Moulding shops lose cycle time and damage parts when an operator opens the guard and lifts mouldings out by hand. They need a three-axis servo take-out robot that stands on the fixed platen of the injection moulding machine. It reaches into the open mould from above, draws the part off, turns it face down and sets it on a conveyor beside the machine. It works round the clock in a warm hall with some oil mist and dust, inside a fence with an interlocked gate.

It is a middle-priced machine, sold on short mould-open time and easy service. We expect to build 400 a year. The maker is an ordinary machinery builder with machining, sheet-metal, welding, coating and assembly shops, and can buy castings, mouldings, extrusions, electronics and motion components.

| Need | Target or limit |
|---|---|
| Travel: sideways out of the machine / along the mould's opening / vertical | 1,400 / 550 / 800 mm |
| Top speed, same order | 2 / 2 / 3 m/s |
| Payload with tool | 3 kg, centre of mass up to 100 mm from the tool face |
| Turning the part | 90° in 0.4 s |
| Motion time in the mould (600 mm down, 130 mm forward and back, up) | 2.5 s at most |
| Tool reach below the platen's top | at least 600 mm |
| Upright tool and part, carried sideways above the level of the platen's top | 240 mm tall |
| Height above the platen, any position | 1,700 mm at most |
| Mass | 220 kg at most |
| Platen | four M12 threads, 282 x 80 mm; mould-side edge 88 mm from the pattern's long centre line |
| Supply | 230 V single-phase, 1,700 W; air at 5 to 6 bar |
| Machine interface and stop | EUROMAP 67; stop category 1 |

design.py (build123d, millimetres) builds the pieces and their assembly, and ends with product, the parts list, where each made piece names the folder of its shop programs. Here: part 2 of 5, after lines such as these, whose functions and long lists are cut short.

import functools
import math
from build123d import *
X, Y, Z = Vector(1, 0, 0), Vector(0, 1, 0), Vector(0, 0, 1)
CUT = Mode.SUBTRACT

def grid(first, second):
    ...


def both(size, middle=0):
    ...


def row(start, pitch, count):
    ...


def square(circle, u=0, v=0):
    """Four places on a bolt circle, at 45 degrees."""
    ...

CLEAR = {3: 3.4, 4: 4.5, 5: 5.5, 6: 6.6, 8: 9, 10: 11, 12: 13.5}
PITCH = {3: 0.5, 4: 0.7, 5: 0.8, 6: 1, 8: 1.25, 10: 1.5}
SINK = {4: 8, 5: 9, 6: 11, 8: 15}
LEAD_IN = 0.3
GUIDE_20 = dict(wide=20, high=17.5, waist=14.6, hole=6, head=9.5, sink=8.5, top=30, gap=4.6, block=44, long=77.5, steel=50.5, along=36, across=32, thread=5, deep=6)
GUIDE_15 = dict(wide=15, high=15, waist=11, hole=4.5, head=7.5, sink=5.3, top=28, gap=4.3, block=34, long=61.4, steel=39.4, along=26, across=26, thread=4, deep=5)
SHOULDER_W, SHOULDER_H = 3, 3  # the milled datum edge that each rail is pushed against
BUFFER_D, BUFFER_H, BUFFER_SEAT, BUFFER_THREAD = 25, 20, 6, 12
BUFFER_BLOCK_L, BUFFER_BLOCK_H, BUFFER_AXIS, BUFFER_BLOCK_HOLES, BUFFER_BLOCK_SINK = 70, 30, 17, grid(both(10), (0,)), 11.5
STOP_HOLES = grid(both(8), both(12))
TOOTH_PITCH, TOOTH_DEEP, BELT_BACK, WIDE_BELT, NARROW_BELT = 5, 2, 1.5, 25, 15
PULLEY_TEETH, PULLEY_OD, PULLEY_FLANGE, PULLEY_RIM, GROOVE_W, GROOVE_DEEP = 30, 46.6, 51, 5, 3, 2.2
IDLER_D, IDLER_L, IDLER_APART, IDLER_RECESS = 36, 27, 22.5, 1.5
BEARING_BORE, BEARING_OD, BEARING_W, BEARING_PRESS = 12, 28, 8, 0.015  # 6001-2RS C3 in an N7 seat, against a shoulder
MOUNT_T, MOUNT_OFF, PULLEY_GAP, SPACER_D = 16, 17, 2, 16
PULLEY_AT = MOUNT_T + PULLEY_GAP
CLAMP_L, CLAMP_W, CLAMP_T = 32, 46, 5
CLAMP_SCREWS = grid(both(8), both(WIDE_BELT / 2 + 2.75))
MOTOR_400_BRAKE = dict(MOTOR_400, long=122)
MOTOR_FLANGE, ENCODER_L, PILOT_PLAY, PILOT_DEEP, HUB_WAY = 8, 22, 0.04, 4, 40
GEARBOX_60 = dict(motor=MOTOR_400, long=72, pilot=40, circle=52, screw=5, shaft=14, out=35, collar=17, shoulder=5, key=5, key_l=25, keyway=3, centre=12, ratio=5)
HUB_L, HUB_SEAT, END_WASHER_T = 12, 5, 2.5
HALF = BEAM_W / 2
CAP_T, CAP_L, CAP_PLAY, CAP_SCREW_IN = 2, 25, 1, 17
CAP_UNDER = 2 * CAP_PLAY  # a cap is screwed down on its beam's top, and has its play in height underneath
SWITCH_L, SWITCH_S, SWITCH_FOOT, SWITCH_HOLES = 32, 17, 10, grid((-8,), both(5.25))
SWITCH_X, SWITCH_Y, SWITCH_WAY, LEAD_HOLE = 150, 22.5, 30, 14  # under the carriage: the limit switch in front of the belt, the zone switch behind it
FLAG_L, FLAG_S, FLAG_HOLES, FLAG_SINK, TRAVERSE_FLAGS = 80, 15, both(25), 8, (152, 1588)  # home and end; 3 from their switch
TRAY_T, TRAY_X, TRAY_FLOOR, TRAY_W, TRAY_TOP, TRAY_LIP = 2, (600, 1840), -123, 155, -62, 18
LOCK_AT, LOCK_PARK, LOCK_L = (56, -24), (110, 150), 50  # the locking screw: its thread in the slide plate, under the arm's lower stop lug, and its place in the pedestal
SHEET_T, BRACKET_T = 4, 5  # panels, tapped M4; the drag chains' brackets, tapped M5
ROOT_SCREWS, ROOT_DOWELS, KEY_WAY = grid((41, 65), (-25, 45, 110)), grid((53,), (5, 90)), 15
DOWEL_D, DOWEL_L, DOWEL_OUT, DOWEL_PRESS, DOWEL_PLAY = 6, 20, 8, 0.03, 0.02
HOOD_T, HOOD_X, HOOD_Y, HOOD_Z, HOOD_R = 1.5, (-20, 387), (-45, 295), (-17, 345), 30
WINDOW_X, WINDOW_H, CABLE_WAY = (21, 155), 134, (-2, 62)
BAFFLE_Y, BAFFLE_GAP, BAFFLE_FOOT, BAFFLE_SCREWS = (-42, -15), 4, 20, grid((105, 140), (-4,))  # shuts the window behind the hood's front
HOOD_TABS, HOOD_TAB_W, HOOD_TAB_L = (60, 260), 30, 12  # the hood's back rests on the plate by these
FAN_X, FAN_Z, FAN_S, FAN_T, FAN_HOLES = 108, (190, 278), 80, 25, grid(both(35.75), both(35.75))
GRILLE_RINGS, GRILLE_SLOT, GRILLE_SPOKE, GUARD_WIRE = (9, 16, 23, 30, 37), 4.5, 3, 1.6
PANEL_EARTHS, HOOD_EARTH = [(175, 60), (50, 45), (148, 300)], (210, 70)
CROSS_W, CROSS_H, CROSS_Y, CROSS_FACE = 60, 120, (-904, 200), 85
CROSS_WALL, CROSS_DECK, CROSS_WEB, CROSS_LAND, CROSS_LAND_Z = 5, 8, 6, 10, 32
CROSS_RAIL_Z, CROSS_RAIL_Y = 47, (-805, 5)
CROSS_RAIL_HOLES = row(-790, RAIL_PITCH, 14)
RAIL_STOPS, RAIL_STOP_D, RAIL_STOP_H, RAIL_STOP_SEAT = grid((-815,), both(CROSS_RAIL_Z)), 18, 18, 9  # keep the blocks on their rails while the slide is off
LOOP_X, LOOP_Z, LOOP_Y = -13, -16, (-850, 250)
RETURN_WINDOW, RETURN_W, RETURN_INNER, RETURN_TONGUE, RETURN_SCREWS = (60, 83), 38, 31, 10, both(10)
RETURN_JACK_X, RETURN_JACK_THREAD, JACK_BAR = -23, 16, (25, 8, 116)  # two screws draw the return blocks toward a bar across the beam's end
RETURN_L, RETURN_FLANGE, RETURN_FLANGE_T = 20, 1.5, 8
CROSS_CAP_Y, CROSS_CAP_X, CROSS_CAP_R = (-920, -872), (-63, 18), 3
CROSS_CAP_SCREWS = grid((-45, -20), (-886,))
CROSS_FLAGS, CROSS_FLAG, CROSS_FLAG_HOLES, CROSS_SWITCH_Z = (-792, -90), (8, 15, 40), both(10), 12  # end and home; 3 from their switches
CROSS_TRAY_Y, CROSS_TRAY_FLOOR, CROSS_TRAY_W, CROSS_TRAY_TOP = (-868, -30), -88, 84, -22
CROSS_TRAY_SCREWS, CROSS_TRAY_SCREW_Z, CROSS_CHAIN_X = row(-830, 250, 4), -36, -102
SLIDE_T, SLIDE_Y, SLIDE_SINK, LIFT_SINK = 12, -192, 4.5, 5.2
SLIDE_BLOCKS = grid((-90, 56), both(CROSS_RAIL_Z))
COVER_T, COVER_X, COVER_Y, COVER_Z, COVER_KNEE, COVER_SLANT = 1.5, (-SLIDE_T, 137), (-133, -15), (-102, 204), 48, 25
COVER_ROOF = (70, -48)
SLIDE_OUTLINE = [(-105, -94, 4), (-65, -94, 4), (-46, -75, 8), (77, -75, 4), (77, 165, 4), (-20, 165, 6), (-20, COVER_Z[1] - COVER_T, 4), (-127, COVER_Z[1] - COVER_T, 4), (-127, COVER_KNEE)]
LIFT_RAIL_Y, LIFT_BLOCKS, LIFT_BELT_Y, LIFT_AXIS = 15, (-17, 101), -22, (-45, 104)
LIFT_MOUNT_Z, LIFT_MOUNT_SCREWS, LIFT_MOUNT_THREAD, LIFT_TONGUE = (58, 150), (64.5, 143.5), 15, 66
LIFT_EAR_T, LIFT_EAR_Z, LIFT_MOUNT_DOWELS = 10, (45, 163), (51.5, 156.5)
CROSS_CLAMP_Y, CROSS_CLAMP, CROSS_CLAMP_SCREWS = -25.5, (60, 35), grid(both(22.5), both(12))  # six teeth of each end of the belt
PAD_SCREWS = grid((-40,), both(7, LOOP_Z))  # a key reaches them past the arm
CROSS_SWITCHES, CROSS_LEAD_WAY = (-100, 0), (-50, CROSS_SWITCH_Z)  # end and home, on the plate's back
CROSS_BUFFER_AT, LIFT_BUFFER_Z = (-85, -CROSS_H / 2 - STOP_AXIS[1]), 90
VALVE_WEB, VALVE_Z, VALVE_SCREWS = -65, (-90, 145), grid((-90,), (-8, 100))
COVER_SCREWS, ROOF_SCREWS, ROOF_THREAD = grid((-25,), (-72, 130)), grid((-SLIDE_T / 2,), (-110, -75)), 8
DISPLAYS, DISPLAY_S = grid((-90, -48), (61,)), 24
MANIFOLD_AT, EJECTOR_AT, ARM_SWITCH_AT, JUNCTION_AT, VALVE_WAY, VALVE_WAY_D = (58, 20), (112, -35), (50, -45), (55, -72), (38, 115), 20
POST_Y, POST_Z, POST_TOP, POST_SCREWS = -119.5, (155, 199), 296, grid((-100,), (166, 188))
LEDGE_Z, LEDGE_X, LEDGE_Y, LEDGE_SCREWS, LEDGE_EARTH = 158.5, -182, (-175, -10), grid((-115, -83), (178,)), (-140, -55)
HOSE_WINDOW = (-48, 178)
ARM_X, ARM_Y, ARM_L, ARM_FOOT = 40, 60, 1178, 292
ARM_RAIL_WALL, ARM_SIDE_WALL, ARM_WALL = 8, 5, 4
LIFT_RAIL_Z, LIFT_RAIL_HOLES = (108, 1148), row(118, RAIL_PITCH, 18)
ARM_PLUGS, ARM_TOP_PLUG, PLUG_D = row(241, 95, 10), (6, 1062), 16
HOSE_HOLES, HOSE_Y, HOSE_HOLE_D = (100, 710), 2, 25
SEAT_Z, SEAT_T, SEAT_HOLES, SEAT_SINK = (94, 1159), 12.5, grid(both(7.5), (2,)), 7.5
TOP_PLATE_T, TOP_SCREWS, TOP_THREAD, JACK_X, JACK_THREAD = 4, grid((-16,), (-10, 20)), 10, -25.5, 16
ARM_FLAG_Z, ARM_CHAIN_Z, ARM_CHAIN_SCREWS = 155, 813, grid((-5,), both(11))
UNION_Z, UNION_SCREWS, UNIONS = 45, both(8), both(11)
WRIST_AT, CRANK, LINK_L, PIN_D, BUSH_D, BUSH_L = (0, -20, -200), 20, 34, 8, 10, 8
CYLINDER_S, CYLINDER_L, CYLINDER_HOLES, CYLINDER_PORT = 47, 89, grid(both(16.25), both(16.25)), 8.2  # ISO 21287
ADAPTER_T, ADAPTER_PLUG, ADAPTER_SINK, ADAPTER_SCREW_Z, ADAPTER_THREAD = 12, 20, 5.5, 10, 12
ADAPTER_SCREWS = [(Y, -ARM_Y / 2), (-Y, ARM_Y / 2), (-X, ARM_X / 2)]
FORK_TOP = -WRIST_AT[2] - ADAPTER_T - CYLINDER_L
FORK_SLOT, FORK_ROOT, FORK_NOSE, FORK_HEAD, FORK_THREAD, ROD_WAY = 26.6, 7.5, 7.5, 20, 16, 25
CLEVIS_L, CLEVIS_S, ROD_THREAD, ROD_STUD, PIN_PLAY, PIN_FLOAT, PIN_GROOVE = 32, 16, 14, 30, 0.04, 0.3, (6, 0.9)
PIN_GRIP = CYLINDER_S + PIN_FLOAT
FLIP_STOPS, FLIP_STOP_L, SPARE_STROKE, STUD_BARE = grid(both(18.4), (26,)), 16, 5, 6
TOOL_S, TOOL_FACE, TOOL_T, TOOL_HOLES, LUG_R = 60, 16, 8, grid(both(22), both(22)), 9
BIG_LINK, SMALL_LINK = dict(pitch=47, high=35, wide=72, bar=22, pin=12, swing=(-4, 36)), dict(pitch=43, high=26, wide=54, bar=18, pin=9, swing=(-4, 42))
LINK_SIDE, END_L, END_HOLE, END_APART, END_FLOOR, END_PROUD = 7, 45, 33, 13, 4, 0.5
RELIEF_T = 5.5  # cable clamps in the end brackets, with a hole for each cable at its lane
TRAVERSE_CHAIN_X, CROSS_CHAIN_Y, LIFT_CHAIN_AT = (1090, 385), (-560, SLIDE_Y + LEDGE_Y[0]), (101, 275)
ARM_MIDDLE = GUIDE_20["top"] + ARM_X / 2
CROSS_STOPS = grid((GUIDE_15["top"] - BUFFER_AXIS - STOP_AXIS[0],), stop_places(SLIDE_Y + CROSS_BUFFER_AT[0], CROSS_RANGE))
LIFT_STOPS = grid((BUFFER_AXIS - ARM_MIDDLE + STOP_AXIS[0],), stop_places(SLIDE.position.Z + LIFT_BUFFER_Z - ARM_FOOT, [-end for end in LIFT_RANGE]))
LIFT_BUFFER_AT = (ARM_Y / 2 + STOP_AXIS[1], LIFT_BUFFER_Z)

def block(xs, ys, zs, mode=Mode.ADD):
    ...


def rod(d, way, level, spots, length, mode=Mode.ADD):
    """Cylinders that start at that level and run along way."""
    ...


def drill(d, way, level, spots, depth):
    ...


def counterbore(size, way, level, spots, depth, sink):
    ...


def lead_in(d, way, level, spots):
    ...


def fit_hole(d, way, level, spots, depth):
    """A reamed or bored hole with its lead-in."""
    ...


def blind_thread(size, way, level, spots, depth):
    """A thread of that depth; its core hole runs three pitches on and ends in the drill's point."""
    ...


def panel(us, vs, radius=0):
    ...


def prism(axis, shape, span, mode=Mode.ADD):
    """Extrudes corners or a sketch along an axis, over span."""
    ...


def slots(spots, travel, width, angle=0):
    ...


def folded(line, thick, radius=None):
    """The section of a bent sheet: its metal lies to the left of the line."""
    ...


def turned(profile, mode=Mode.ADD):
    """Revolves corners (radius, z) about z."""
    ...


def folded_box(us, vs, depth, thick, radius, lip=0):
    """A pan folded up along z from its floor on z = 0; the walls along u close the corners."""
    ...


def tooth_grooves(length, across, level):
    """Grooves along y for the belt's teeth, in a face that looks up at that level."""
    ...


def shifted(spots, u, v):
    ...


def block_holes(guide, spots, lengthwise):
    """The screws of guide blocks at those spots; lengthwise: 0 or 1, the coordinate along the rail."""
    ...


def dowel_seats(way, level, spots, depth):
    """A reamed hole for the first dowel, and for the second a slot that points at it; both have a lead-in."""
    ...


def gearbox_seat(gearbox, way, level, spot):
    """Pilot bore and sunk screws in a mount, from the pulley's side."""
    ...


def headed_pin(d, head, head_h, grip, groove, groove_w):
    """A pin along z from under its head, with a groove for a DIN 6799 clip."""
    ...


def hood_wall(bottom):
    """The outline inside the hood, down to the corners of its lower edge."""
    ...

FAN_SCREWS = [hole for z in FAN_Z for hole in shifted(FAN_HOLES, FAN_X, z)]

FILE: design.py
def make_hood_front():
    (near, far), (side, low) = WINDOW_X, CABLE_WAY
    with BuildSketch() as grille:
        for radius in GRILLE_RINGS[::-1]:
            Circle(radius + GRILLE_SLOT / 2)
            Circle(radius - GRILLE_SLOT / 2, mode=CUT)
        with PolarLocations(0, 2, 45, 180):
            Rectangle(2 * FAN_S, GRILLE_SPOKE, mode=CUT)
    with BuildPart() as wall:
        prism(Y, hood_wall([(0, 0), (side, 0), (side, low, 4), (near, low, 4), (near, WINDOW_H, 4), (far, WINDOW_H, 8), (far, 0), (0, 0)]), (0, HOOD_T))
        for z in FAN_Z:
            prism(Y, Pos(FAN_X, z) * grille.sketch, (0, HOOD_T), CUT)
        drill(CLEAR[4], Y, 0, FAN_SCREWS, HOOD_T)
    return wall.part


def make_hood_back():
    with BuildPart() as wall:
        prism(Y, hood_wall([(0, 2 * HOOD_T + 0.5)] * 2), (0, HOOD_T))
        for x in HOOD_TABS:
            prism(X, folded([(HOOD_T - HOOD_TAB_L, 0), (HOOD_T, 0), (HOOD_T, 10)], HOOD_T), both(HOOD_TAB_W / 2, x))
        drill(4, Y, 0, [HOOD_EARTH], HOOD_T)  # self-clinching stud M4
    return wall.part


def make_baffle():
    """A pocket behind the hood's window; it lies close round the crosswise beam and its belt."""
    (front, back), inner, side, roof, relief = BAFFLE_Y, CROSS_FACE + BAFFLE_GAP, WINDOW_X[1] + 2, WINDOW_H + 2, 2 * HOOD_T + 0.5
    (under, over), belt = both(NARROW_BELT / 2 + BAFFLE_GAP, CROSS_H / 2 + LOOP_Z), CROSS_FACE + LOOP_X + PULLEY_OD / 2 + BELT_BACK + BAFFLE_GAP
    with BuildPart() as baffle:
        prism(Y, [(inner, relief), (side - 2, relief), (side - 2, roof - 2), (WINDOW_X[0], roof - 2), (WINDOW_X[0], CROSS_H + 2), (inner, CROSS_H + 2), (inner, over), (belt, over), (belt, under), (inner, under)], (back, back + HOOD_T))
        prism(X, folded([(back, 10), (back, 0), (back + BAFFLE_FOOT, 0)], HOOD_T), (inner, side - 4))
        prism(X, folded([(front, roof), (back, roof), (back, roof - 10)], HOOD_T), (WINDOW_X[0], side - 4))
        prism(Z, folded([(side - 10, back), (side, back), (side, front)], HOOD_T), (relief + 2, roof - 4))
        drill(CLEAR[4], Z, 0, BAFFLE_SCREWS, HOOD_T)
    return baffle.part


# ---------------------------------------------------------------- crosswise beam


def cross_section():
    """Outline and hollow of the extrusion, as (x, z)."""
    high, back = CROSS_H / 2 - CROSS_DECK, CROSS_WALL - CROSS_W
    upper = [(-CROSS_WEB, CROSS_LAND_Z - 4), (-CROSS_LAND, CROSS_LAND_Z), (-CROSS_LAND, high, 2), (back, high, 3)]
    return panel((-CROSS_W, 0), both(CROSS_H / 2), 3), upper + [(u, -v, *rest) for u, v, *rest in upper[::-1]]


RETURN_BOLTS = [(LOOP_Y[0] + along, z) for along in RETURN_SCREWS for z in both(CROSS_RAIL_Z)]
RETURN_JACKS = grid((RETURN_JACK_X,), both(RETURN_INNER + RETURN_TONGUE / 2))
CROSS_FLAG_SCREWS = [(y + along, CROSS_SWITCH_Z) for y in CROSS_FLAGS for along in CROSS_FLAG_HOLES]
CROSS_STOP_SCREWS = [hole for spot in CROSS_STOPS for hole in shifted(STOP_HOLES, *spot)]
CROSS_SHOULDER = CROSS_RAIL_Z - GUIDE_15["wide"] / 2
ROOT_HOLES, DOWEL_HOLES = (shifted(spots, -CROSS_FACE, HALF) for spots in (ROOT_SCREWS, ROOT_DOWELS))


def make_cross_beam():
    outer, hollow = cross_section()
    with BuildPart() as beam:
        prism(Y, outer, CROSS_Y)
        prism(Y, hollow, CROSS_Y, CUT)
        for side in (1, -1):
            block((0, SHOULDER_H), (CROSS_RAIL_Y[0], CROSS_Y[1]), (side * CROSS_SHOULDER, side * (CROSS_SHOULDER - SHOULDER_W)))
        prism(X, panel(both(RETURN_WINDOW[0] / 2, LOOP_Y[0]), both(RETURN_WINDOW[1] / 2), 6), (-CROSS_LAND, 0), CUT)
        drill(4, -X, 0, grid(CROSS_RAIL_HOLES, both(CROSS_RAIL_Z)), CROSS_LAND)
        drill(5, -X, 0, RAIL_STOPS + RETURN_BOLTS, CROSS_LAND)
        drill(4, -X, 0, CROSS_FLAG_SCREWS, CROSS_WEB)
        drill(5, Z, -CROSS_H / 2, CROSS_STOP_SCREWS, CROSS_DECK)
        drill(4, X, -CROSS_W, grid(CROSS_TRAY_SCREWS, (CROSS_TRAY_SCREW_Z,)), CROSS_WALL)
        drill(CLEAR[8], Z, -CROSS_H / 2, ROOT_HOLES, CROSS_DECK)
        dowel_seats(Z, -CROSS_H / 2, DOWEL_HOLES, CROSS_DECK)
        drill(KEY_WAY, -Z, CROSS_H / 2, ROOT_HOLES, CROSS_DECK)  # for the root screws and their key
        drill(4, -Z, CROSS_H / 2, CROSS_CAP_SCREWS, CROSS_DECK)
    return beam.part


def make_return_block():
    """Holds one end of the return idler's pin, from the beam's face at the pin's y."""
    inner, outer, tip = RETURN_INNER, RETURN_INNER + RETURN_TONGUE, RETURN_JACK_X - 5
    with BuildPart() as piece:
        prism(Y, [(tip, inner), (RETURN_FLANGE_T, inner), (RETURN_FLANGE_T, CROSS_RAIL_Z + 8), (0, CROSS_RAIL_Z + 8), (0, outer), (tip, outer)], both(RETURN_W / 2))
        fit_hole(BEARING_BORE, Z, inner, [(LOOP_X, 0)], RETURN_TONGUE)
        prism(X, slots(grid(RETURN_SCREWS, (CROSS_RAIL_Z,)), 6, CLEAR[5]), (0, RETURN_FLANGE_T), CUT)
        drill(5 - PITCH[5], Y, -RETURN_W / 2, RETURN_JACKS[1:], RETURN_W)
        for way in (Y, -Y):  # tapped from both ends, as the lower block lies the other way round
            drill(5, way, -way.Y * RETURN_W / 2, RETURN_JACKS[1:], RETURN_JACK_THREAD)
    return piece.part


def make_jack_bar():
    wide, thick, long = JACK_BAR
    with BuildPart() as bar:
        block(both(wide / 2, RETURN_JACK_X), (-thick, 0), both(long / 2))
        drill(CLEAR[5], -Y, 0, RETURN_JACKS, thick)
    return bar.part


def make_return_pin():
    seat, collar, end = BEARING_BORE / 2 - 0.01, SPACER_D / 2, RETURN_INNER + RETURN_TONGUE - 1
    with BuildPart() as pin:
        turned([(0, -end), (seat - 0.6, -end), (seat, 0.6 - end), (seat, LOOP_Z + RETURN_L / 2), (collar, LOOP_Z + RETURN_L / 2), (collar, RETURN_INNER), (seat, RETURN_INNER), (seat, end - 0.6), (seat - 0.6, end), (0, end)])
    return pin.part


def make_cross_cap():
    high, depth = CROSS_H / 2 + CAP_T, CROSS_CAP_Y[1] - CROSS_CAP_Y[0]
    with BuildPart() as cap:
        folded_box(CROSS_CAP_X, (-high, high + CAP_UNDER), depth, CAP_T, CROSS_CAP_R)
        drill(CLEAR[4], Y, -high, [(x, y - CROSS_CAP_Y[0]) for x, y in CROSS_CAP_SCREWS], CAP_T)
    return cap.part


CROSS_END_SCREWS = grid(both(END_APART, CROSS_CHAIN_X), (CROSS_CHAIN_Y[0] + END_HOLE,))


def make_cross_tray():
    far = -CROSS_W - CROSS_TRAY_W
    with BuildPart() as tray:
        prism(Y, folded([(far, CROSS_TRAY_FLOOR + TRAY_LIP), (far, CROSS_TRAY_FLOOR), (-CROSS_W, CROSS_TRAY_FLOOR), (-CROSS_W, CROSS_TRAY_TOP)], TRAY_T), CROSS_TRAY_Y)
        drill(CLEAR[4], -X, -CROSS_W, grid(CROSS_TRAY_SCREWS, (CROSS_TRAY_SCREW_Z,)), TRAY_T)
        drill(CLEAR[5], Z, CROSS_TRAY_FLOOR, CROSS_END_SCREWS, TRAY_T)
    return tray.part


# ---------------------------------------------------------------- crosswise carriage

LIFT_LAND = GUIDE_20["top"] - SEAT_T
LIFT_IDLERS = grid((LIFT_LAND - BELT_BACK - IDLER_D / 2,), both(IDLER_APART, LIFT_AXIS[1]))
LIFT_MOUNT_Y = LIFT_BELT_Y - MOUNT_OFF
LIFT_BLOCK_SCREWS = block_holes(GUIDE_20, grid((LIFT_RAIL_Y,), LIFT_BLOCKS), 1)
MOUNT_SCREWS = grid((LIFT_MOUNT_Y - MOUNT_T / 2,), LIFT_MOUNT_SCREWS)
MOUNT_DOWELS = grid((LIFT_MOUNT_Y - MOUNT_T / 2,), LIFT_MOUNT_DOWELS)
CROSS_SWITCH_SCREWS = [(y + side * along, CROSS_SWITCH_Z + across) for y, side in zip(CROSS_SWITCHES, (-1, 1)) for along, across in SWITCH_HOLES]
SLIDE_BUFFER_SCREWS = shifted(BUFFER_BLOCK_HOLES, *CROSS_BUFFER_AT) + shifted([hole[::-1] for hole in BUFFER_BLOCK_HOLES], *LIFT_BUFFER_AT)
PAD_THREADS = shifted(PAD_SCREWS, -CROSS_CLAMP_Y, -LOOP_Z)
CROSS_LAND_X = LOOP_X + PULLEY_OD / 2 - GUIDE_15["top"] - SLIDE_T
JAW_T, BELT_PAD_T, RELIEF_D = 9, -SLIDE_T - CROSS_LAND_X - BELT_BACK, 6
LIFT_RELIEFS = grid((RELIEF_D / 2 - SLIDE_T,), both(LIFT_TONGUE / 2, LIFT_AXIS[1]))


def make_slide_plate():
    (low, high), (bottom, top) = both(LIFT_TONGUE / 2 + 0.5, LIFT_AXIS[1]), both(IDLER_APART + IDLER_D / 2 + 2, LIFT_AXIS[1])
    back, step, front = LIFT_MOUNT_Y - MOUNT_T - 6, LIFT_MOUNT_Y + 1, LIFT_BELT_Y + IDLER_L / 2 + 1.5
    with BuildPart() as plate:
        prism(X, SLIDE_OUTLINE, (-SLIDE_T, 0))
        prism(X, [(back, low, 3.5), (step, low), (step, bottom, 3.5), (front, bottom, 3.5), (front, top, 3.5), (step, top, 3.5), (step, high), (back, high, 3.5)], (-SLIDE_T, 0), CUT)
        prism(X, slots([HOSE_WINDOW], 14, 28), (-SLIDE_T, 0), CUT)
        counterbore(4, -X, 0, block_holes(GUIDE_15, SLIDE_BLOCKS, 0), SLIDE_T, SLIDE_SINK)
        counterbore(5, X, -SLIDE_T, LIFT_BLOCK_SCREWS, SLIDE_T, LIFT_SINK)
        drill(CLEAR[6], X, -SLIDE_T, MOUNT_SCREWS, SLIDE_T)
        drill(CLEAR[5], X, -SLIDE_T, PAD_SCREWS, SLIDE_T)
        drill(5, X, -SLIDE_T, VALVE_SCREWS + POST_SCREWS + LEDGE_SCREWS, SLIDE_T)
        drill(8, X, -SLIDE_T, SLIDE_BUFFER_SCREWS, SLIDE_T)
        drill(3, X, -SLIDE_T, CROSS_SWITCH_SCREWS, SLIDE_T)
        drill(10, X, -SLIDE_T, [LOCK_AT], SLIDE_T)  # for the locking screw
        fit_hole(DOWEL_D - DOWEL_PRESS, X, -SLIDE_T, MOUNT_DOWELS, SLIDE_T)
        fit_hole(LEAD_HOLE, -X, 0, [CROSS_LEAD_WAY], SLIDE_T)
        blind_thread(4, -Z, COVER_Z[1] - COVER_T, ROOF_SCREWS, ROOF_THREAD)
    return plate.part


def make_lift_mount():
    """Lies behind the slide plate; its tongue reaches through and carries the idlers."""
    (low, high), (under, over), (x, z) = LIFT_MOUNT_Z, both(LIFT_TONGUE / 2, LIFT_AXIS[1]), LIFT_AXIS
    (bottom, top), ear = LIFT_EAR_Z, -SLIDE_T - LIFT_EAR_T
    with BuildPart() as mount:
        heel = [(x - 33, low + 10, 10), (x + 3, low + 10, 6), (x + 11, low, 3)]  # clear of the crosswise beam
        seat = [(-SLIDE_T, bottom), (-SLIDE_T, under), (11, under, 6), (11, over, 6), (-SLIDE_T, over), (-SLIDE_T, top)]
        prism(Y, [*heel, (ear, low, 5.5), (ear, bottom, 2), *seat, (ear, top, 2), (ear, high, 5.5), (x - 33, high, 10)], (-MOUNT_T, 0))
        drill(RELIEF_D, -Y, 0, LIFT_RELIEFS, MOUNT_T)
        gearbox_seat(GEARBOX_60, -Y, 0, LIFT_AXIS)
        fit_hole(BEARING_BORE, -Y, 0, LIFT_IDLERS, MOUNT_T)
        blind_thread(6, -X, -SLIDE_T, grid((-MOUNT_T / 2,), LIFT_MOUNT_SCREWS), LIFT_MOUNT_THREAD)
        dowel_seats(-X, -SLIDE_T, grid((-MOUNT_T / 2,), LIFT_MOUNT_DOWELS), LIFT_EAR_T + 1)
    return mount.part


def make_belt_jaw():
    with BuildPart() as jaw:
        block(both(CROSS_CLAMP[0] / 2), both(CROSS_CLAMP[1] / 2), (-JAW_T, 0))
        tooth_grooves(CROSS_CLAMP[0], both(CROSS_CLAMP[1] / 2), 0)
        drill(4, -Z, 0, CROSS_CLAMP_SCREWS, JAW_T)
    return jaw.part


def make_belt_pad():
    """Holds both ends of the belt in the jaw before the slide goes on."""
    with BuildPart() as pad:
        block(both(CROSS_CLAMP[0] / 2), both(CROSS_CLAMP[1] / 2), (0, BELT_PAD_T))
        counterbore(4, -Z, BELT_PAD_T, CROSS_CLAMP_SCREWS, BELT_PAD_T, SLIDE_SINK)
        drill(5, Z, 0, PAD_THREADS, BELT_PAD_T)
    return pad.part


def make_cross_flag():
    thick, wide, long = CROSS_FLAG
    with BuildPart() as flag:
        block((0, thick), both(long / 2), both(wide / 2))
        counterbore(4, -X, thick, grid(CROSS_FLAG_HOLES, (0,)), thick, SLIDE_SINK)
    return flag.part


MANIFOLD_SCREWS = grid(both(32, MANIFOLD_AT[0]), MANIFOLD_AT[1:])
EJECTOR_SCREWS = grid(EJECTOR_AT[:1], both(12, EJECTOR_AT[1]))
JUNCTION_SCREWS = grid(both(34, JUNCTION_AT[0]), JUNCTION_AT[1:])
ARM_SWITCH_SCREWS = [(ARM_SWITCH_AT[0] + across, ARM_SWITCH_AT[1] - along) for along, across in SWITCH_HOLES]


def make_valve_plate():
    front, side, (low, high) = VALVE_WEB - SHEET_T, COVER_X[1] - COVER_T, VALVE_Z
    with BuildPart() as plate:
        prism(Z, folded([(side - 20, VALVE_WEB), (0, VALVE_WEB), (0, VALVE_WEB - 38)], SHEET_T), (-22, high))
        block((12, side - 10), (front, VALVE_WEB), VALVE_Z)
        for y, z in COVER_SCREWS:
            prism(Z, folded([(side - 20, front), (side, front), (side, y + 8)], SHEET_T), (max(z - 18, low), min(z + 18, high)))
        prism(Y, panel((side - 44, side + 10), both(DISPLAY_S / 2 + 8, DISPLAYS[0][1]), 4), (front, VALVE_WEB), CUT)
        drill(CLEAR[5], X, 0, VALVE_SCREWS, SHEET_T)
        drill(4, -X, side, COVER_SCREWS, SHEET_T)
        drill(4, Y, front, MANIFOLD_SCREWS + JUNCTION_SCREWS, SHEET_T)
        drill(3, Y, front, EJECTOR_SCREWS + ARM_SWITCH_SCREWS, SHEET_T)
        drill(VALVE_WAY_D, Y, front, [VALVE_WAY], SHEET_T)
    return plate.part


LIFT_END_SCREWS = grid(both(END_APART, LIFT_CHAIN_AT[0]), (LIFT_CHAIN_AT[1] - END_HOLE,))


def make_chain_post():
    front, (left, right) = POST_Y - BRACKET_T, both(SMALL_LINK["wide"] / 2 + 2, LIFT_CHAIN_AT[0])
    with BuildPart() as post:
        prism(Z, folded([(0, POST_Y + 28), (0, front), (right, front)], BRACKET_T), POST_Z)
        prism(Y, [(left, POST_Z[0]), (right, POST_Z[0]), (right, POST_TOP, 4), (left, POST_TOP, 4)], (front, POST_Y))
        drill(CLEAR[5], X, 0, POST_SCREWS, BRACKET_T)
        drill(5, Y, front, LIFT_END_SCREWS, BRACKET_T)
    return post.part


LEDGE_CHAIN_X = CROSS_CHAIN_X - GUIDE_15["top"] - SLIDE_T
CROSS_HEAD_SCREWS = grid(both(END_APART, LEDGE_CHAIN_X), (LEDGE_Y[0] + END_HOLE,))


def make_chain_ledge():
    under, inner, (front, back) = LEDGE_Z - BRACKET_T, LEDGE_CHAIN_X + 40, LEDGE_Y
    with BuildPart() as ledge:
        prism(Z, [(LEDGE_X, front, 4), (inner, front, 4), (inner, -124, 8), (-30, -124), (-30, -73), (inner, -73, 8), (inner, back - 20), (LEDGE_X, back - 20)], (under, LEDGE_Z))
        prism(Y, folded([(-35, under), (-SLIDE_T, under), (-SLIDE_T, LEDGE_Z + 36)], BRACKET_T), (-124, -73))
        prism(X, folded([(back - 25, under), (back, under), (back, LEDGE_Z + 54)], BRACKET_T), (LEDGE_X, inner))
        drill(CLEAR[5], -X, -SLIDE_T, LEDGE_SCREWS, BRACKET_T)
        drill(5, Z, under, CROSS_HEAD_SCREWS, BRACKET_T)
        drill(4, Z, under, [LEDGE_EARTH], BRACKET_T)  # self-clinching stud M4
    return ledge.part


def make_slide_cover():
    (left, right), (front, back), (low, high), bend = COVER_X, COVER_Y, COVER_Z, 2 * COVER_T
    slant, long = math.atan2(COVER_SLANT, COVER_KNEE - low), math.hypot(COVER_SLANT, COVER_KNEE - low)
    with BuildPart() as chin:
        prism(Z, folded([(left, 0), (right, 0), (right, 10)], COVER_T), (2 - long, -0.5))
    with BuildPart() as cover:
        prism(X, [(front + bend, high), (front + bend, COVER_KNEE + bend * math.tan(slant / 2)), (front + COVER_SLANT + bend / math.cos(slant), low), (back, low, 3), (back, high, 3)], (right - COVER_T, right))
        prism(Z, folded([(left, front), (right, front), (right, front + 10)], COVER_T), (COVER_KNEE + 0.5, high - bend - 0.5))
        add(Pos(0, front, COVER_KNEE) * Rot(math.degrees(slant), 0, 0) * chin.part)
        prism(X, folded([(COVER_ROOF[1], high), (front, high), (front, high - 10)], COVER_T), (left, COVER_ROOF[0]))
        for y, z in DISPLAYS:
            prism(X, panel(both(DISPLAY_S / 2, y), both(DISPLAY_S / 2, z)), (right - COVER_T, right), CUT)
        drill(CLEAR[4], -X, right, COVER_SCREWS, COVER_T)
        drill(CLEAR[4], -Z, high, ROOF_SCREWS, COVER_T)
    return cover.part


# ---------------------------------------------------------------- arm and wrist


def arm_section():
    """Outline and hollow of the extrusion, as (x, y)."""
    return panel(both(ARM_X / 2), both(ARM_Y / 2), 2), panel((ARM_RAIL_WALL - ARM_X / 2, ARM_X / 2 - ARM_WALL), both(ARM_Y / 2 - ARM_SIDE_WALL), 2)


LOWER_SEAT_SCREWS = [(LIFT_BELT_Y + across, SEAT_Z[0] + along) for along, across in SEAT_HOLES]
ARM_FLAG_SCREWS = [(0, ARM_FLAG_Z + along) for along in FLAG_HOLES]
CHAIN_PLATE_Z = ARM_CHAIN_Z - END_HOLE + 8
LIFT_STOP_SCREWS = [hole for spot in LIFT_STOPS for hole in shifted(STOP_HOLES, *spot)]
LIFT_SHOULDER = LIFT_RAIL_Y - GUIDE_20["wide"] / 2


def make_arm():
    outer, hollow = arm_section()
    with BuildPart() as arm:
        prism(Z, outer, (0, ARM_L))
        prism(Z, hollow, (0, ARM_L), CUT)
        block((-ARM_X / 2 - SHOULDER_H, -ARM_X / 2), (LIFT_SHOULDER - SHOULDER_W, LIFT_SHOULDER), (0, ARM_L))
        drill(5, X, -ARM_X / 2, grid((LIFT_RAIL_Y,), LIFT_RAIL_HOLES) + LOWER_SEAT_SCREWS, ARM_RAIL_WALL)
        drill(5, -Y, ARM_Y / 2, LIFT_STOP_SCREWS, ARM_SIDE_WALL)
        drill(PLUG_D, Y, -ARM_Y / 2, grid((0,), ARM_PLUGS), ARM_SIDE_WALL)
        drill(PLUG_D, -X, ARM_X / 2, [ARM_TOP_PLUG], ARM_WALL)
        drill(HOSE_HOLE_D, -X, ARM_X / 2, grid((HOSE_Y,), HOSE_HOLES), ARM_WALL)
        drill(4, Y, -ARM_Y / 2, ARM_FLAG_SCREWS, ARM_SIDE_WALL)
        drill(4, -Y, ARM_Y / 2, shifted(ARM_CHAIN_SCREWS, 0, CHAIN_PLATE_Z) + grid(UNION_SCREWS, (UNION_Z,)), ARM_SIDE_WALL)
        for way, level in ADAPTER_SCREWS:
            drill(CLEAR[5], way, level, [(0, ADAPTER_SCREW_Z)], ARM_SIDE_WALL)
        blind_thread(4, -Z, ARM_L, TOP_SCREWS, TOP_THREAD)
    return arm.part


def belt_seat():
    """A toothed block; x runs along the belt, z out of the arm."""
    block(both(CLAMP_L / 2), both(CLAMP_W / 2), (0, SEAT_T))
    tooth_grooves(CLAMP_L, both(CLAMP_W / 2), SEAT_T)
    drill(5, Z, 0, CLAMP_SCREWS, SEAT_T)


def make_lower_seat():
    with BuildPart() as seat:
        belt_seat()
        counterbore(5, -Z, SEAT_T, SEAT_HOLES, SEAT_T, SEAT_SINK)
    return seat.part


def make_upper_seat():
    with BuildPart() as seat:
        belt_seat()
        blind_thread(5, -X, CLAMP_L / 2, [(0, -JACK_X - ARM_X / 2)], JACK_THREAD)
    return seat.part


def make_top_plate():
    with BuildPart() as plate:
        prism(Z, panel((JACK_X - 8, ARM_X / 2), both(ARM_Y / 2), 2), (0, TOP_PLATE_T))
        drill(CLEAR[4], Z, 0, TOP_SCREWS, TOP_PLATE_T)
        drill(CLEAR[5], Z, 0, [(JACK_X, LIFT_BELT_Y)], TOP_PLATE_T)
    return plate.part


LIFT_HEAD_SCREWS = grid(both(END_APART, LIFT_CHAIN_AT[0] - ARM_MIDDLE), (ARM_CHAIN_Z - END_HOLE,))


def make_chain_plate():
    with BuildPart() as plate:
        prism(Y, panel((-15, LIFT_HEAD_SCREWS[1][0] + 15), both(20, CHAIN_PLATE_Z), 3), (0, BRACKET_T))
        drill(CLEAR[4], Y, 0, shifted(ARM_CHAIN_SCREWS, 0, CHAIN_PLATE_Z), BRACKET_T)
        drill(5, Y, 0, LIFT_HEAD_SCREWS, BRACKET_T)
    return plate.part


UNION_Y, UNION_LEVEL = 19, -26


def make_union_bracket():
    with BuildPart() as bracket:
        prism(X, folded([(0, 8), (0, UNION_LEVEL), (UNION_Y + 11, UNION_LEVEL)], TRAY_T), both(21))
        drill(CLEAR[4], Y, 0, grid(UNION_SCREWS, (0,)), TRAY_T)
        drill(12.5, Z, UNION_LEVEL, grid(UNIONS, (UNION_Y,)), TRAY_T)
    return bracket.part


PLUG_PLAY = 0.5  # in the arm's hollow, which is left as extruded; the plug is screwed tight against the +x wall first
PLUG_FACES = (*both(ARM_Y / 2 - ARM_SIDE_WALL - PLUG_PLAY / 2), ARM_X / 2 - ARM_WALL)


def make_wrist_adapter():
    (_, side, right), left, bar = PLUG_FACES, ARM_RAIL_WALL - ARM_X / 2 + PLUG_PLAY, 7.5
    upper = [(right, bar, 1), (bar, bar, 3.2), (bar, side, 1), (-bar, side, 1), (-bar, bar, 3.2), (left, bar, 0.5)]
    with BuildPart() as adapter:
        prism(Z, panel(both(CYLINDER_S / 2), both(ARM_Y / 2), 3), (-ADAPTER_T, 0))
        prism(Z, upper + [(u, -v, r) for u, v, r in upper[::-1]], (0, ADAPTER_PLUG))
        chamfer(adapter.faces().sort_by(Axis.Z)[-1].edges(), LEAD_IN)
        counterbore(5, -Z, 0, CYLINDER_HOLES, ADAPTER_T, ADAPTER_SINK)
        for (way, _), level in zip(ADAPTER_SCREWS, PLUG_FACES):
            blind_thread(5, way, level, [(0, ADAPTER_SCREW_Z)], ADAPTER_THREAD)
    return adapter.part


def make_wrist_fork():
    front, back = both(CYLINDER_S / 2, CRANK)
    with BuildSketch() as cheek:
        Circle(FORK_NOSE)
        with Locations((CRANK, FORK_TOP - FORK_HEAD / 2)):
            Rectangle(CYLINDER_S, FORK_HEAD)
        rake = math.atan2(back, FORK_TOP - FORK_HEAD) - math.asin(FORK_NOSE / math.hypot(back, FORK_TOP - FORK_HEAD))
        lean = math.atan2(-front, FORK_TOP - FORK_HEAD) - math.asin(FORK_NOSE / math.hypot(front, FORK_TOP - FORK_HEAD))
        Polygon((FORK_NOSE * math.cos(rake), -FORK_NOSE * math.sin(rake)), (back, FORK_TOP - FORK_HEAD), (front, FORK_TOP - FORK_HEAD), (-FORK_NOSE * math.cos(lean), -FORK_NOSE * math.sin(lean)), align=None)
    with BuildPart() as fork:
        prism(X, cheek.sketch, both(CYLINDER_S / 2))
        prism(Y, panel(both(FORK_SLOT / 2), (-3 * FORK_NOSE, FORK_TOP - FORK_HEAD), FORK_ROOT), (-CRANK, back), CUT)
        fit_hole(PIN_D, -X, CYLINDER_S / 2, [(0, 0)], CYLINDER_S)
        drill(ROD_WAY, -Z, FORK_TOP, [(0, CRANK)], FORK_HEAD + FORK_ROOT)
        blind_thread(5, -Z, FORK_TOP, shifted(CYLINDER_HOLES, 0, CRANK), FORK_THREAD)
        drill(5, Y, -CRANK, FLIP_STOPS, CRANK + back)
    return fork.part


LUG_HALF, LINK_SLOT, LINK_FLOOR = FORK_SLOT / 2 - 0.3, BUSH_L + 0.4, 10
CRANK_SCREW = ((LUG_HALF + LINK_SLOT / 2) / 2, CRANK)


def make_tool_plate():
    back, lug = TOOL_T - TOOL_FACE, LUG_HALF
    corner = LUG_R * math.tan(math.radians(22.5))
    with BuildPart() as plate:
        prism(Y, panel(both(TOOL_S / 2), both(TOOL_S / 2), 3), (-TOOL_FACE, back))
        prism(X, [(back, LUG_R), (corner, LUG_R, LUG_R), (corner + CRANK + 2 * LUG_R, -CRANK - LUG_R, LUG_R), (back, -CRANK - LUG_R)], both(lug))
        block(both(LINK_SLOT / 2), (LINK_FLOOR, TOOL_S), both(TOOL_S), CUT)
        fit_hole(BUSH_D, -X, lug, [(0, 0)], 2 * lug)
        lead_in(BUSH_D, X, -lug, [(0, 0)])
        fit_hole(PIN_D, -X, lug, [(CRANK, -CRANK)], 2 * lug)
        drill(4, Z, -CRANK - LUG_R, [CRANK_SCREW], LUG_R)  # set screw on the crank pin
        drill(5, Y, -TOOL_FACE, TOOL_HOLES, TOOL_T)  # four M5 for the tool
    return plate.part


def make_flip_link():
    with BuildPart() as link:
        prism(X, slots([(0, LINK_L / 2)], LINK_L, CLEVIS_S, 90), both(BUSH_L / 2))
        fit_hole(BUSH_D, -X, BUSH_L / 2, [(0, 0), (0, LINK_L)], BUSH_L)
    return link.part


def make_wrist_pin():
    return headed_pin(PIN_D - PIN_PLAY, 12, 2, PIN_GRIP, *PIN_GROOVE)


# ---------------------------------------------------------------- standard parts

CAP_HEADS = {3: (5.5, 2.5), 4: (7, 3), 5: (8.5, 4), 6: (10, 5), 8: (13, 6), 10: (16, 8)}  # ISO 4762: head, key
BUTTON_HEADS = {3: (5.7, 1.65, 2), 4: (7.6, 2.2, 2.5), 5: (9.5, 2.75, 3), 6: (10.5, 3.3, 4)}  # ISO 7380: head, height, key


def hexagon(flats, span, mode=Mode.ADD):
    with BuildSketch() as sketch:
        RegularPolygon(flats / 2, 6, major_radius=False)
    prism(Z, sketch.sketch, span, mode)


def shank(size, length):
    tip = min(0.12 * size, 0.6)
    return [(0, -length), (size / 2 - tip, -length), (size / 2, tip - length), (size / 2, 0)]


@functools.cache
def cap_screw(size, length):
    head, key = CAP_HEADS[size]
    with BuildPart() as screw:
        turned([*shank(size, length), (head / 2, 0), (head / 2, 0.9 * size), (head / 2 - 0.1 * size, size), (0, size)])
        hexagon(key, (0.45 * size, size), CUT)
    return screw.part


@functools.cache
def button_screw(size, length):
    head, high, key = BUTTON_HEADS[size]
    with BuildPart() as screw:
        turned([*shank(size, length), (head / 2, 0), (head / 2, 0.15 * high), (0.45 * head, 0.4 * high), (0.6 * key + 0.1, high), (0, high)])
        hexagon(key, (0.3 * high, high), CUT)
    return screw.part


def make_rod_stud():
    with BuildPart() as piece:
        turned([*shank(8, ROD_STUD), (0, 0)])
    return piece.part


def set_screw(size, length):
    with BuildPart() as screw:
        turned([*shank(size, length), (0, 0)])
        hexagon(size / 2, (-0.39 * length, 0), CUT)
    return screw.part


@functools.cache
def ring(bore, outer, length):
    with BuildPart() as piece:
        rod(outer, Z, 0, [(0, 0)], length)
        drill(bore, Z, 0, [(0, 0)], length)
    return piece.part


@functools.cache
def nut(size, flats, high):
    with BuildPart() as piece:
        hexagon(flats, (0, high))
        drill(size, Z, 0, [(0, 0)], high)
    return piece.part

@functools.cache
def lock_nut(size, flats, high, over_all):
    with BuildPart() as piece:
        hexagon(flats, (0, high))
        turned([(0, high), (0.47 * flats, high), (0.4 * flats, over_all), (0, over_all)])
        drill(size, Z, 0, [(0, 0)], over_all)
    return piece.part


def make_clinch_nut():
    with BuildPart() as piece:
        turned([(2, -0.9), (2.7, -0.9), (2.7, 0), (3.95, 0), (3.95, 2), (2, 2)])
    return piece.part


@functools.cache
def dowel(d, length):
    with BuildPart() as pin:
        turned([(0, 0), (d / 2 - 0.6, 0), (d / 2, 0.6), (d / 2, length - 0.6), (d / 2 - 0.6, length), (0, length)])
    return pin.part


@functools.cache
def stud(size, length):
    with BuildPart() as piece:
        turned([(0, 0), (size / 2, 0), (size / 2, length - 0.5), (size / 2 - 0.5, length), (0, length)])
    return piece.part


@functools.cache
def e_clip(groove, outer, thick):
    with BuildPart() as clip:
        rod(outer, Z, 0, [(0, 0)], thick)
        drill(groove, Z, 0, [(0, 0)], thick)
        block((0, outer), both(0.42 * groove), (0, thick), CUT)
    return clip.part


def make_inner_ring():
    return ring(BEARING_BORE, 17.1, BEARING_W)


def make_outer_ring():
    with BuildPart() as outer:
        seal, land = 8.75, 12
        turned([(seal, 0.3), (land, 0.3), (land, 0), (BEARING_OD / 2, 0), (BEARING_OD / 2, BEARING_W), (land, BEARING_W), (land, BEARING_W - 0.3), (seal, BEARING_W - 0.3)])
    return outer.part


# ---------------------------------------------------------------- guides, motors, gearboxes, belts


def rail_section(guide, play):
    w, n, h = guide["wide"] / 2 + play, guide["waist"] / 2 + play, guide["high"]
    half = [(w, -play), (w, h * 0.45), (n, h * 0.58), (n, h * 0.68), (w, h * 0.8), (w, h * 0.95 + play), (w - h * 0.05, h + play)]
    return half + [(-u, v) for u, v in half[::-1]]


def rail(guide, span, holes):
    with BuildPart() as piece:
        prism(X, rail_section(guide, 0), span)
        drill(guide["hole"], -Z, guide["high"], grid(holes, (0,)), guide["high"])
        drill(guide["head"], -Z, guide["high"], grid(holes, (0,)), guide["sink"])
    return piece.part


@functools.cache
def guide_block(size):
    guide = GUIDE_20 if size == 20 else GUIDE_15
    with BuildPart() as piece:
        block(both(guide["steel"] / 2), both(guide["block"] / 2), (guide["gap"], guide["top"]))
        chamfer(piece.edges().filter_by(Axis.X).group_by(Axis.Z)[-1], 0.6)
        block(both(guide["long"] / 2), both(guide["block"] / 2 - 0.6), (guide["gap"], guide["top"] - 1.2))  # end caps with their wipers
        prism(X, rail_section(guide, 0.15), both(guide["long"] / 2), CUT)
        drill(guide["thread"], -Z, guide["top"], block_holes(guide, [(0, 0)], 0), guide["deep"])
    return piece.part


def make_buffer():
    with BuildPart() as buffer:
        turned([(SINK[5] / 2, 0), (BUFFER_D / 2, 0), (BUFFER_D / 2, BUFFER_H, 1.5), (SINK[5] / 2, BUFFER_H)])
    return buffer.part


def make_rail_stop():
    with BuildPart() as stop:
        turned([(0, 0), (RAIL_STOP_D / 2, 0), (RAIL_STOP_D / 2, RAIL_STOP_H, 1.5), (0, RAIL_STOP_H)])
        counterbore(5, -Z, RAIL_STOP_H, [(0, 0)], RAIL_STOP_H, RAIL_STOP_H - RAIL_STOP_SEAT)
    return stop.part


def motor_case(motor):
    """Flange on z = 0, body toward -z, power socket on +x."""
    half, end = motor["side"] / 2, ENCODER_L - motor["long"]
    with BuildPart() as case:
        prism(Z, panel(both(half), both(half), 5), (end, 0))
        drill(2 * motor["screw"] + 2, Z, end, square(motor["circle"]), -end - MOTOR_FLANGE)
        for u, v in square(motor["circle"]):
            block((u, 2 * u), (v - math.copysign(motor["screw"] + 1, v), 2 * v), (end, -MOTOR_FLANGE), CUT)
            block((u - math.copysign(motor["screw"] + 1, u), 2 * u), (v, 2 * v), (end, -MOTOR_FLANGE), CUT)
        rod(motor["pilot"], Z, 0, [(0, 0)], 3)
        drill(CLEAR[motor["screw"]], -Z, 0, square(motor["circle"]), MOTOR_FLANGE)
        drill(motor["side"] - 12, Z, end + 4, [(0, 0)], -end - 16)
        drill(motor["shaft"] + 0.1, Z, end, [(0, 0)], motor["long"])
        block((half, half + 12), both(11), (end + 6, end + 30))
    return case.part


def motor_stator(motor):
    with BuildPart() as stator:
        rod(motor["side"] - 12, -Z, -14, [(0, 0)], motor["stack"] + 4)
        drill(motor["rotor"] + 1, -Z, -14, [(0, 0)], motor["stack"] + 4)
    return stator.part


def motor_rotor(motor):
    with BuildPart() as rotor:
        rod(motor["shaft"], -Z, motor["out"], [(0, 0)], motor["out"] + motor["long"] - ENCODER_L)
        rod(motor["rotor"], -Z, -16, [(0, 0)], motor["stack"])
    return rotor.part


def motor_encoder(motor):
    half, end = motor["side"] / 2, -motor["long"]
    with BuildPart() as encoder:
        rod(motor["side"] - 8, Z, end, [(0, 0)], ENCODER_L)
        fillet(encoder.edges().group_by(Axis.Z)[0], 4)
        block((half - 8, half + 8), both(8), (end + 4, end + ENCODER_L - 2))
    return encoder.part


def make_motor_brake():
    motor = MOTOR_400_BRAKE
    with BuildPart() as brake:
        rod(motor["side"] - 12, Z, ENCODER_L + 4 - motor["long"], [(0, 0)], 26)
        drill(motor["shaft"] + 0.4, Z, ENCODER_L + 4 - motor["long"], [(0, 0)], 26)
    return brake.part


def gearbox_case(gearbox):
    """Output flange on z = 0, motor flange toward -z."""
    motor, long = gearbox["motor"], gearbox["long"]
    with BuildPart() as case:
        rod(motor["side"], -Z, 0, [(0, 0)], long - 20)
        prism(Z, panel(both(motor["side"] / 2), both(motor["side"] / 2), 5), (-long, 24 - long))
        rod(gearbox["pilot"], Z, 0, [(0, 0)], 3)
        drill(gearbox["collar"] + 0.1, -Z, 3, [(0, 0)], long)
        drill(motor["side"] - 16, Z, -long, [(0, 0)], long - 16)
        drill(motor["pilot"] + 0.04, Z, -long, [(0, 0)], 4)
        drill(gearbox["screw"], -Z, 0, square(gearbox["circle"]), 12)
        drill(motor["screw"], Z, -long, square(motor["circle"]), 14)
        drill(8, Y, 0, [hub_screw(gearbox)], motor["side"])  # for the key to the clamping hub
    return case.part


def hub_screw(gearbox):
    return (gearbox["motor"]["shaft"] / 2 + 4.5, 6 + HUB_L / 2 - gearbox["long"])


def key_middle(gearbox):
    return (gearbox["shoulder"] + gearbox["out"]) / 2


def key_span(gearbox):
    floor = gearbox["shaft"] / 2 - gearbox["keyway"]
    return (floor, floor + gearbox["key"])


def gearbox_output(gearbox):
    shaft, collar, carrier, shoulder, end = gearbox["shaft"] / 2, gearbox["collar"] / 2, gearbox["motor"]["side"] / 2 - 9, gearbox["shoulder"], gearbox["out"]
    with BuildPart() as output:
        turned([(7, -34), (carrier, -34), (carrier, -17), (collar, -17), (collar, shoulder), (shaft, shoulder), (shaft, end - 0.6), (shaft - 0.6, end), (0, end), (0, -20), (7, -20)])
        prism(X, slots([(0, key_middle(gearbox))], gearbox["key_l"] - gearbox["key"], gearbox["key"], 90), key_span(gearbox), CUT)
        drill(gearbox["screw"], -Z, end, [(0, 0)], gearbox["centre"])
    return output.part


def gearbox_input(gearbox):
    motor, long = gearbox["motor"], gearbox["long"]
    bore, tip = motor["shaft"] / 2, motor["out"] - long + 1
    with BuildPart() as sun:
        turned([(bore, 6 - long), (bore + 11, 6 - long), (bore + 11, 6 + HUB_L - long), (bore + 3, 6 + HUB_L - long), (bore + 3, tip + 3), (6, tip + 3), (6, -21), (0, -21), (0, tip), (bore, tip)])
        block((0, 2 * bore + 11), both(0.75), (-long, tip - 2), CUT)
        drill(7.5, Y, HUB_SEAT, [hub_screw(gearbox)], 20)
        drill(CLEAR[4], Y, 0, [hub_screw(gearbox)], HUB_SEAT)
        drill(4, -Y, 0, [hub_screw(gearbox)], 20)
    return sun.part


def shaft_key(gearbox):
    with BuildPart() as key:
        with BuildSketch():
            SlotOverall(gearbox["key_l"], gearbox["key"])
        extrude(amount=gearbox["key"])
        chamfer(key.faces().sort_by(Axis.Z)[0].edges() + key.faces().sort_by(Axis.Z)[-1].edges(), 0.3)
    return key.part


def pulley(gearbox, belt):
    """HTD 5M with two flanges, bored and keyed; its hub reaches through the mount to the shoulder of the gearbox's shaft."""
    hub, end = gearbox["shoulder"] - PULLEY_AT, belt + PULLEY_RIM
    with BuildSketch() as rim:
        Circle(PULLEY_OD / 2)
        with PolarLocations(PULLEY_OD / 2 - GROOVE_DEEP + GROOVE_W / 2 + 1, PULLEY_TEETH):
            SlotCenterToCenter(2, GROOVE_W, mode=CUT)
    with BuildPart() as wheel:
        rod(33, Z, hub, [(0, 0)], end - hub)
        prism(Z, rim.sketch, (1.5, end - 1.5))
        for level in (0, end - 1.5):
            rod(PULLEY_FLANGE, Z, level, [(0, 0)], 1.5)
        drill(gearbox["shaft"], Z, hub, [(0, 0)], end - hub)
        block((0, key_span(gearbox)[1] + 0.3), both(gearbox["key"] / 2), (hub, end), CUT)
    return wheel.part


TOOTH = [(-1.45, 0), (-0.7, -TOOTH_DEEP), (0.7, -TOOTH_DEEP), (1.45, 0)]


def straight_belt(span, first):
    """Along x, land on y = 0, teeth toward -y from x = first on."""
    teeth = [(x + u, v) for x in row(first, TOOTH_PITCH, int((span[1] - first - 1.5) / TOOTH_PITCH) + 1) for u, v in TOOTH]
    with BuildPart() as belt:
        prism(Z, [(span[0], 0), *teeth, (span[1], 0), (span[1], BELT_BACK), (span[0], BELT_BACK)], both(WIDE_BELT / 2))
    return belt.part


def clamped_belt(ends):
    return straight_belt((ends[0] - CLAMP_L / 2, ends[1] + CLAMP_L / 2), ends[0] - 2.5 * TOOTH_PITCH)


def belt_loop(rise):
    """The bight of a clamped belt, from its run under both idlers and over the pulley, whose axis is rise above the run's land."""
    small, large, pitch_r = IDLER_D / 2 + BELT_BACK, PULLEY_OD / 2, PULLEY_TEETH * TOOTH_PITCH / 2 / math.pi
    apart = math.hypot(IDLER_APART, rise - small)
    wrap = math.atan2(rise - small, -IDLER_APART) + math.asin((small + large) / apart) - 2 * math.atan2(IDLER_APART, rise - small)
    free = math.sqrt(apart**2 - (small + large) ** 2)
    lengths = (pitch_r * wrap, free, (small - pitch_r + large) * wrap)

    def spot(along, out):
        """From the crown, down the leg on +x; out is measured from the land toward the back."""
        turn = min(along / pitch_r, wrap)
        if along <= lengths[0] + free:
            run = along - turn * pitch_r
            return (large + out) * math.sin(turn) + run * math.cos(turn), rise + (large + out) * math.cos(turn) - run * math.sin(turn)
        turn = wrap * (1 - (along - lengths[0] - free) / lengths[2])
        return IDLER_APART - (small - out) * math.sin(turn), small - (small - out) * math.cos(turn)

    end = sum(lengths)
    inner = [spot(s + u, v) for s in row(0, TOOTH_PITCH, int(end / TOOTH_PITCH)) for u, v in TOOTH if s + u > 0]
    with BuildSketch() as half:
        with BuildLine():
            Polyline(spot(0, BELT_BACK), spot(0, -TOOTH_DEEP), *inner, spot(end, 0), spot(end, BELT_BACK))
            ThreePointArc(spot(end, BELT_BACK), spot(end - lengths[2] / 2, BELT_BACK), spot(end - lengths[2], BELT_BACK))
            Line(spot(end - lengths[2], BELT_BACK), spot(lengths[0], BELT_BACK))
            ThreePointArc(spot(lengths[0], BELT_BACK), spot(lengths[0] / 2, BELT_BACK), spot(0, BELT_BACK))
        make_face()
    with BuildPart() as loop:
        prism(Z, half.sketch, both(WIDE_BELT / 2))
        mirror(about=Plane.YZ)
        block(both(2 * IDLER_APART), (-10, BELT_BACK + 0.3), both(WIDE_BELT), CUT)
    return loop.part


def make_cross_belt():
    """Round the pulley at the origin and the return idler toward -y."""
    land, run, turn = PULLEY_OD / 2, LOOP_Y[1] - LOOP_Y[0], PULLEY_TEETH * TOOTH_PITCH / 2

    def spot(along, out):
        side, along = divmod(along % (2 * (run + turn)), run + turn)
        angle = max(along - run, 0) / turn * math.pi
        x, y = (land + out) * math.cos(angle), -min(along, run) - (land + out) * math.sin(angle)
        return (-x, -run - y) if side else (x, y)

    with BuildSketch() as band:
        with Locations((0, -run / 2)):
            SlotCenterToCenter(run, PULLEY_OD + 2 * BELT_BACK, rotation=90)
        Polygon(*[spot(s + u, v) for s in row(0, TOOTH_PITCH, round(2 * (run + turn) / TOOTH_PITCH)) for u, v in TOOTH][::-1], align=None, mode=CUT)
    with BuildPart() as belt:
        prism(Z, band.sketch, both(NARROW_BELT / 2))
    return belt.part


# ---------------------------------------------------------------- drag chains


def link_eyes(link):
    """The outer cheeks at x = 0, with their holes."""
    for side in (1, -1):
        level, reach = side * link["wide"] / 2, link["high"] / 2 + 1
        rod(link["high"], Y * -side, level, [(0, 0)], LINK_SIDE / 2 - 0.15)
        block((0, reach), (level, level - side * (LINK_SIDE / 2 - 0.15)), both(link["high"] / 2))
    drill(link["pin"] + 0.2, Y, -link["wide"] / 2, [(0, 0)], link["wide"])


def link_pins(link, x):
    """The inner cheeks at x, with their pins."""
    for side in (1, -1):
        level, reach = side * (link["wide"] / 2 - LINK_SIDE), link["high"] / 2 + 1
        rod(link["high"], Y * side, level, [(x, 0)], LINK_SIDE / 2 - 0.15)
        rod(link["pin"], Y * side, level, [(x, 0)], LINK_SIDE - 0.3)
        block((x - reach, x), (level, level + side * (LINK_SIDE / 2 - 0.15)), both(link["high"] / 2))


def link_sides(link, xs):
    for side in (1, -1):
        block(xs, (side * link["wide"] / 2, side * (link["wide"] / 2 - LINK_SIDE)), both(link["high"] / 2))


def chain_link(link):
    pitch, half = link["pitch"], link["high"] / 2
    with BuildPart() as piece:
        link_sides(link, (half + 0.5, pitch - half - 0.5))
        link_eyes(link)
        link_pins(link, pitch)
        for side in (1, -1):
            block(both(link["bar"] / 2, pitch / 2), both(link["wide"] / 2 - LINK_SIDE + 1), (side * half, side * (half - 3)))
    return piece.part


def chain_end(link, way, floor):
    """An end bracket: with pins it reaches toward -x, with eyes toward +x; its floor lies on the side floor."""
    half, under = link["high"] / 2, floor * (link["high"] / 2 + END_PROUD)
    xs = (way * (half + 0.5), way * END_L)
    with BuildPart() as piece:
        link_sides(link, xs)
        link_eyes(link) if way > 0 else link_pins(link, 0)
        block(xs, both(link["wide"] / 2), (under, under - floor * END_FLOOR))
        drill(CLEAR[5], Z * -floor, under, grid((way * END_HOLE,), both(END_APART)), END_FLOOR)
    return piece.part


def cable_clamp(link, lanes):
    with BuildPart() as clamp:
        block(both(RELIEF_T / 2), both(link["wide"] / 2 - LINK_SIDE), both(link["high"] / 2 + END_PROUD - END_FLOOR))
        for lane, d in lanes.items():
            drill(d + 0.2, X, -RELIEF_T / 2, [(lane, 0)], RELIEF_T)
    return clamp.part


def chain_headings(chain, travel):
    """The heading of each link, in degrees, when the moving end has gone so far toward the bend."""
    pitch, count, (along, across) = chain["link"]["pitch"], chain["count"], chain["span"]
    along += travel
    eased = lambda s: 0 if s < -0.5 else s if s > 0.5 else (s + 0.5) ** 2 / 2
    bend = math.pi * across / 2 / pitch
    start = (count - bend + along / pitch) / 2
    for _ in range(20):
        headings = [180 * (eased(k + 0.5 - start) - eased(k + 0.5 - start - bend)) / bend for k in range(count)]
        x, z = chain_pins(pitch, headings)[-1]
        wider = (across - z) * math.pi / 2 / pitch
        bend, start = bend + wider, start + (along - x) / 2 / pitch - wider / 2
    return headings


def chain_pins(pitch, headings):
    pins = [(0, 0)]
    for heading in headings:
        pins.append((pins[-1][0] + pitch * math.cos(math.radians(heading)), pins[-1][1] + pitch * math.sin(math.radians(heading))))
    return pins
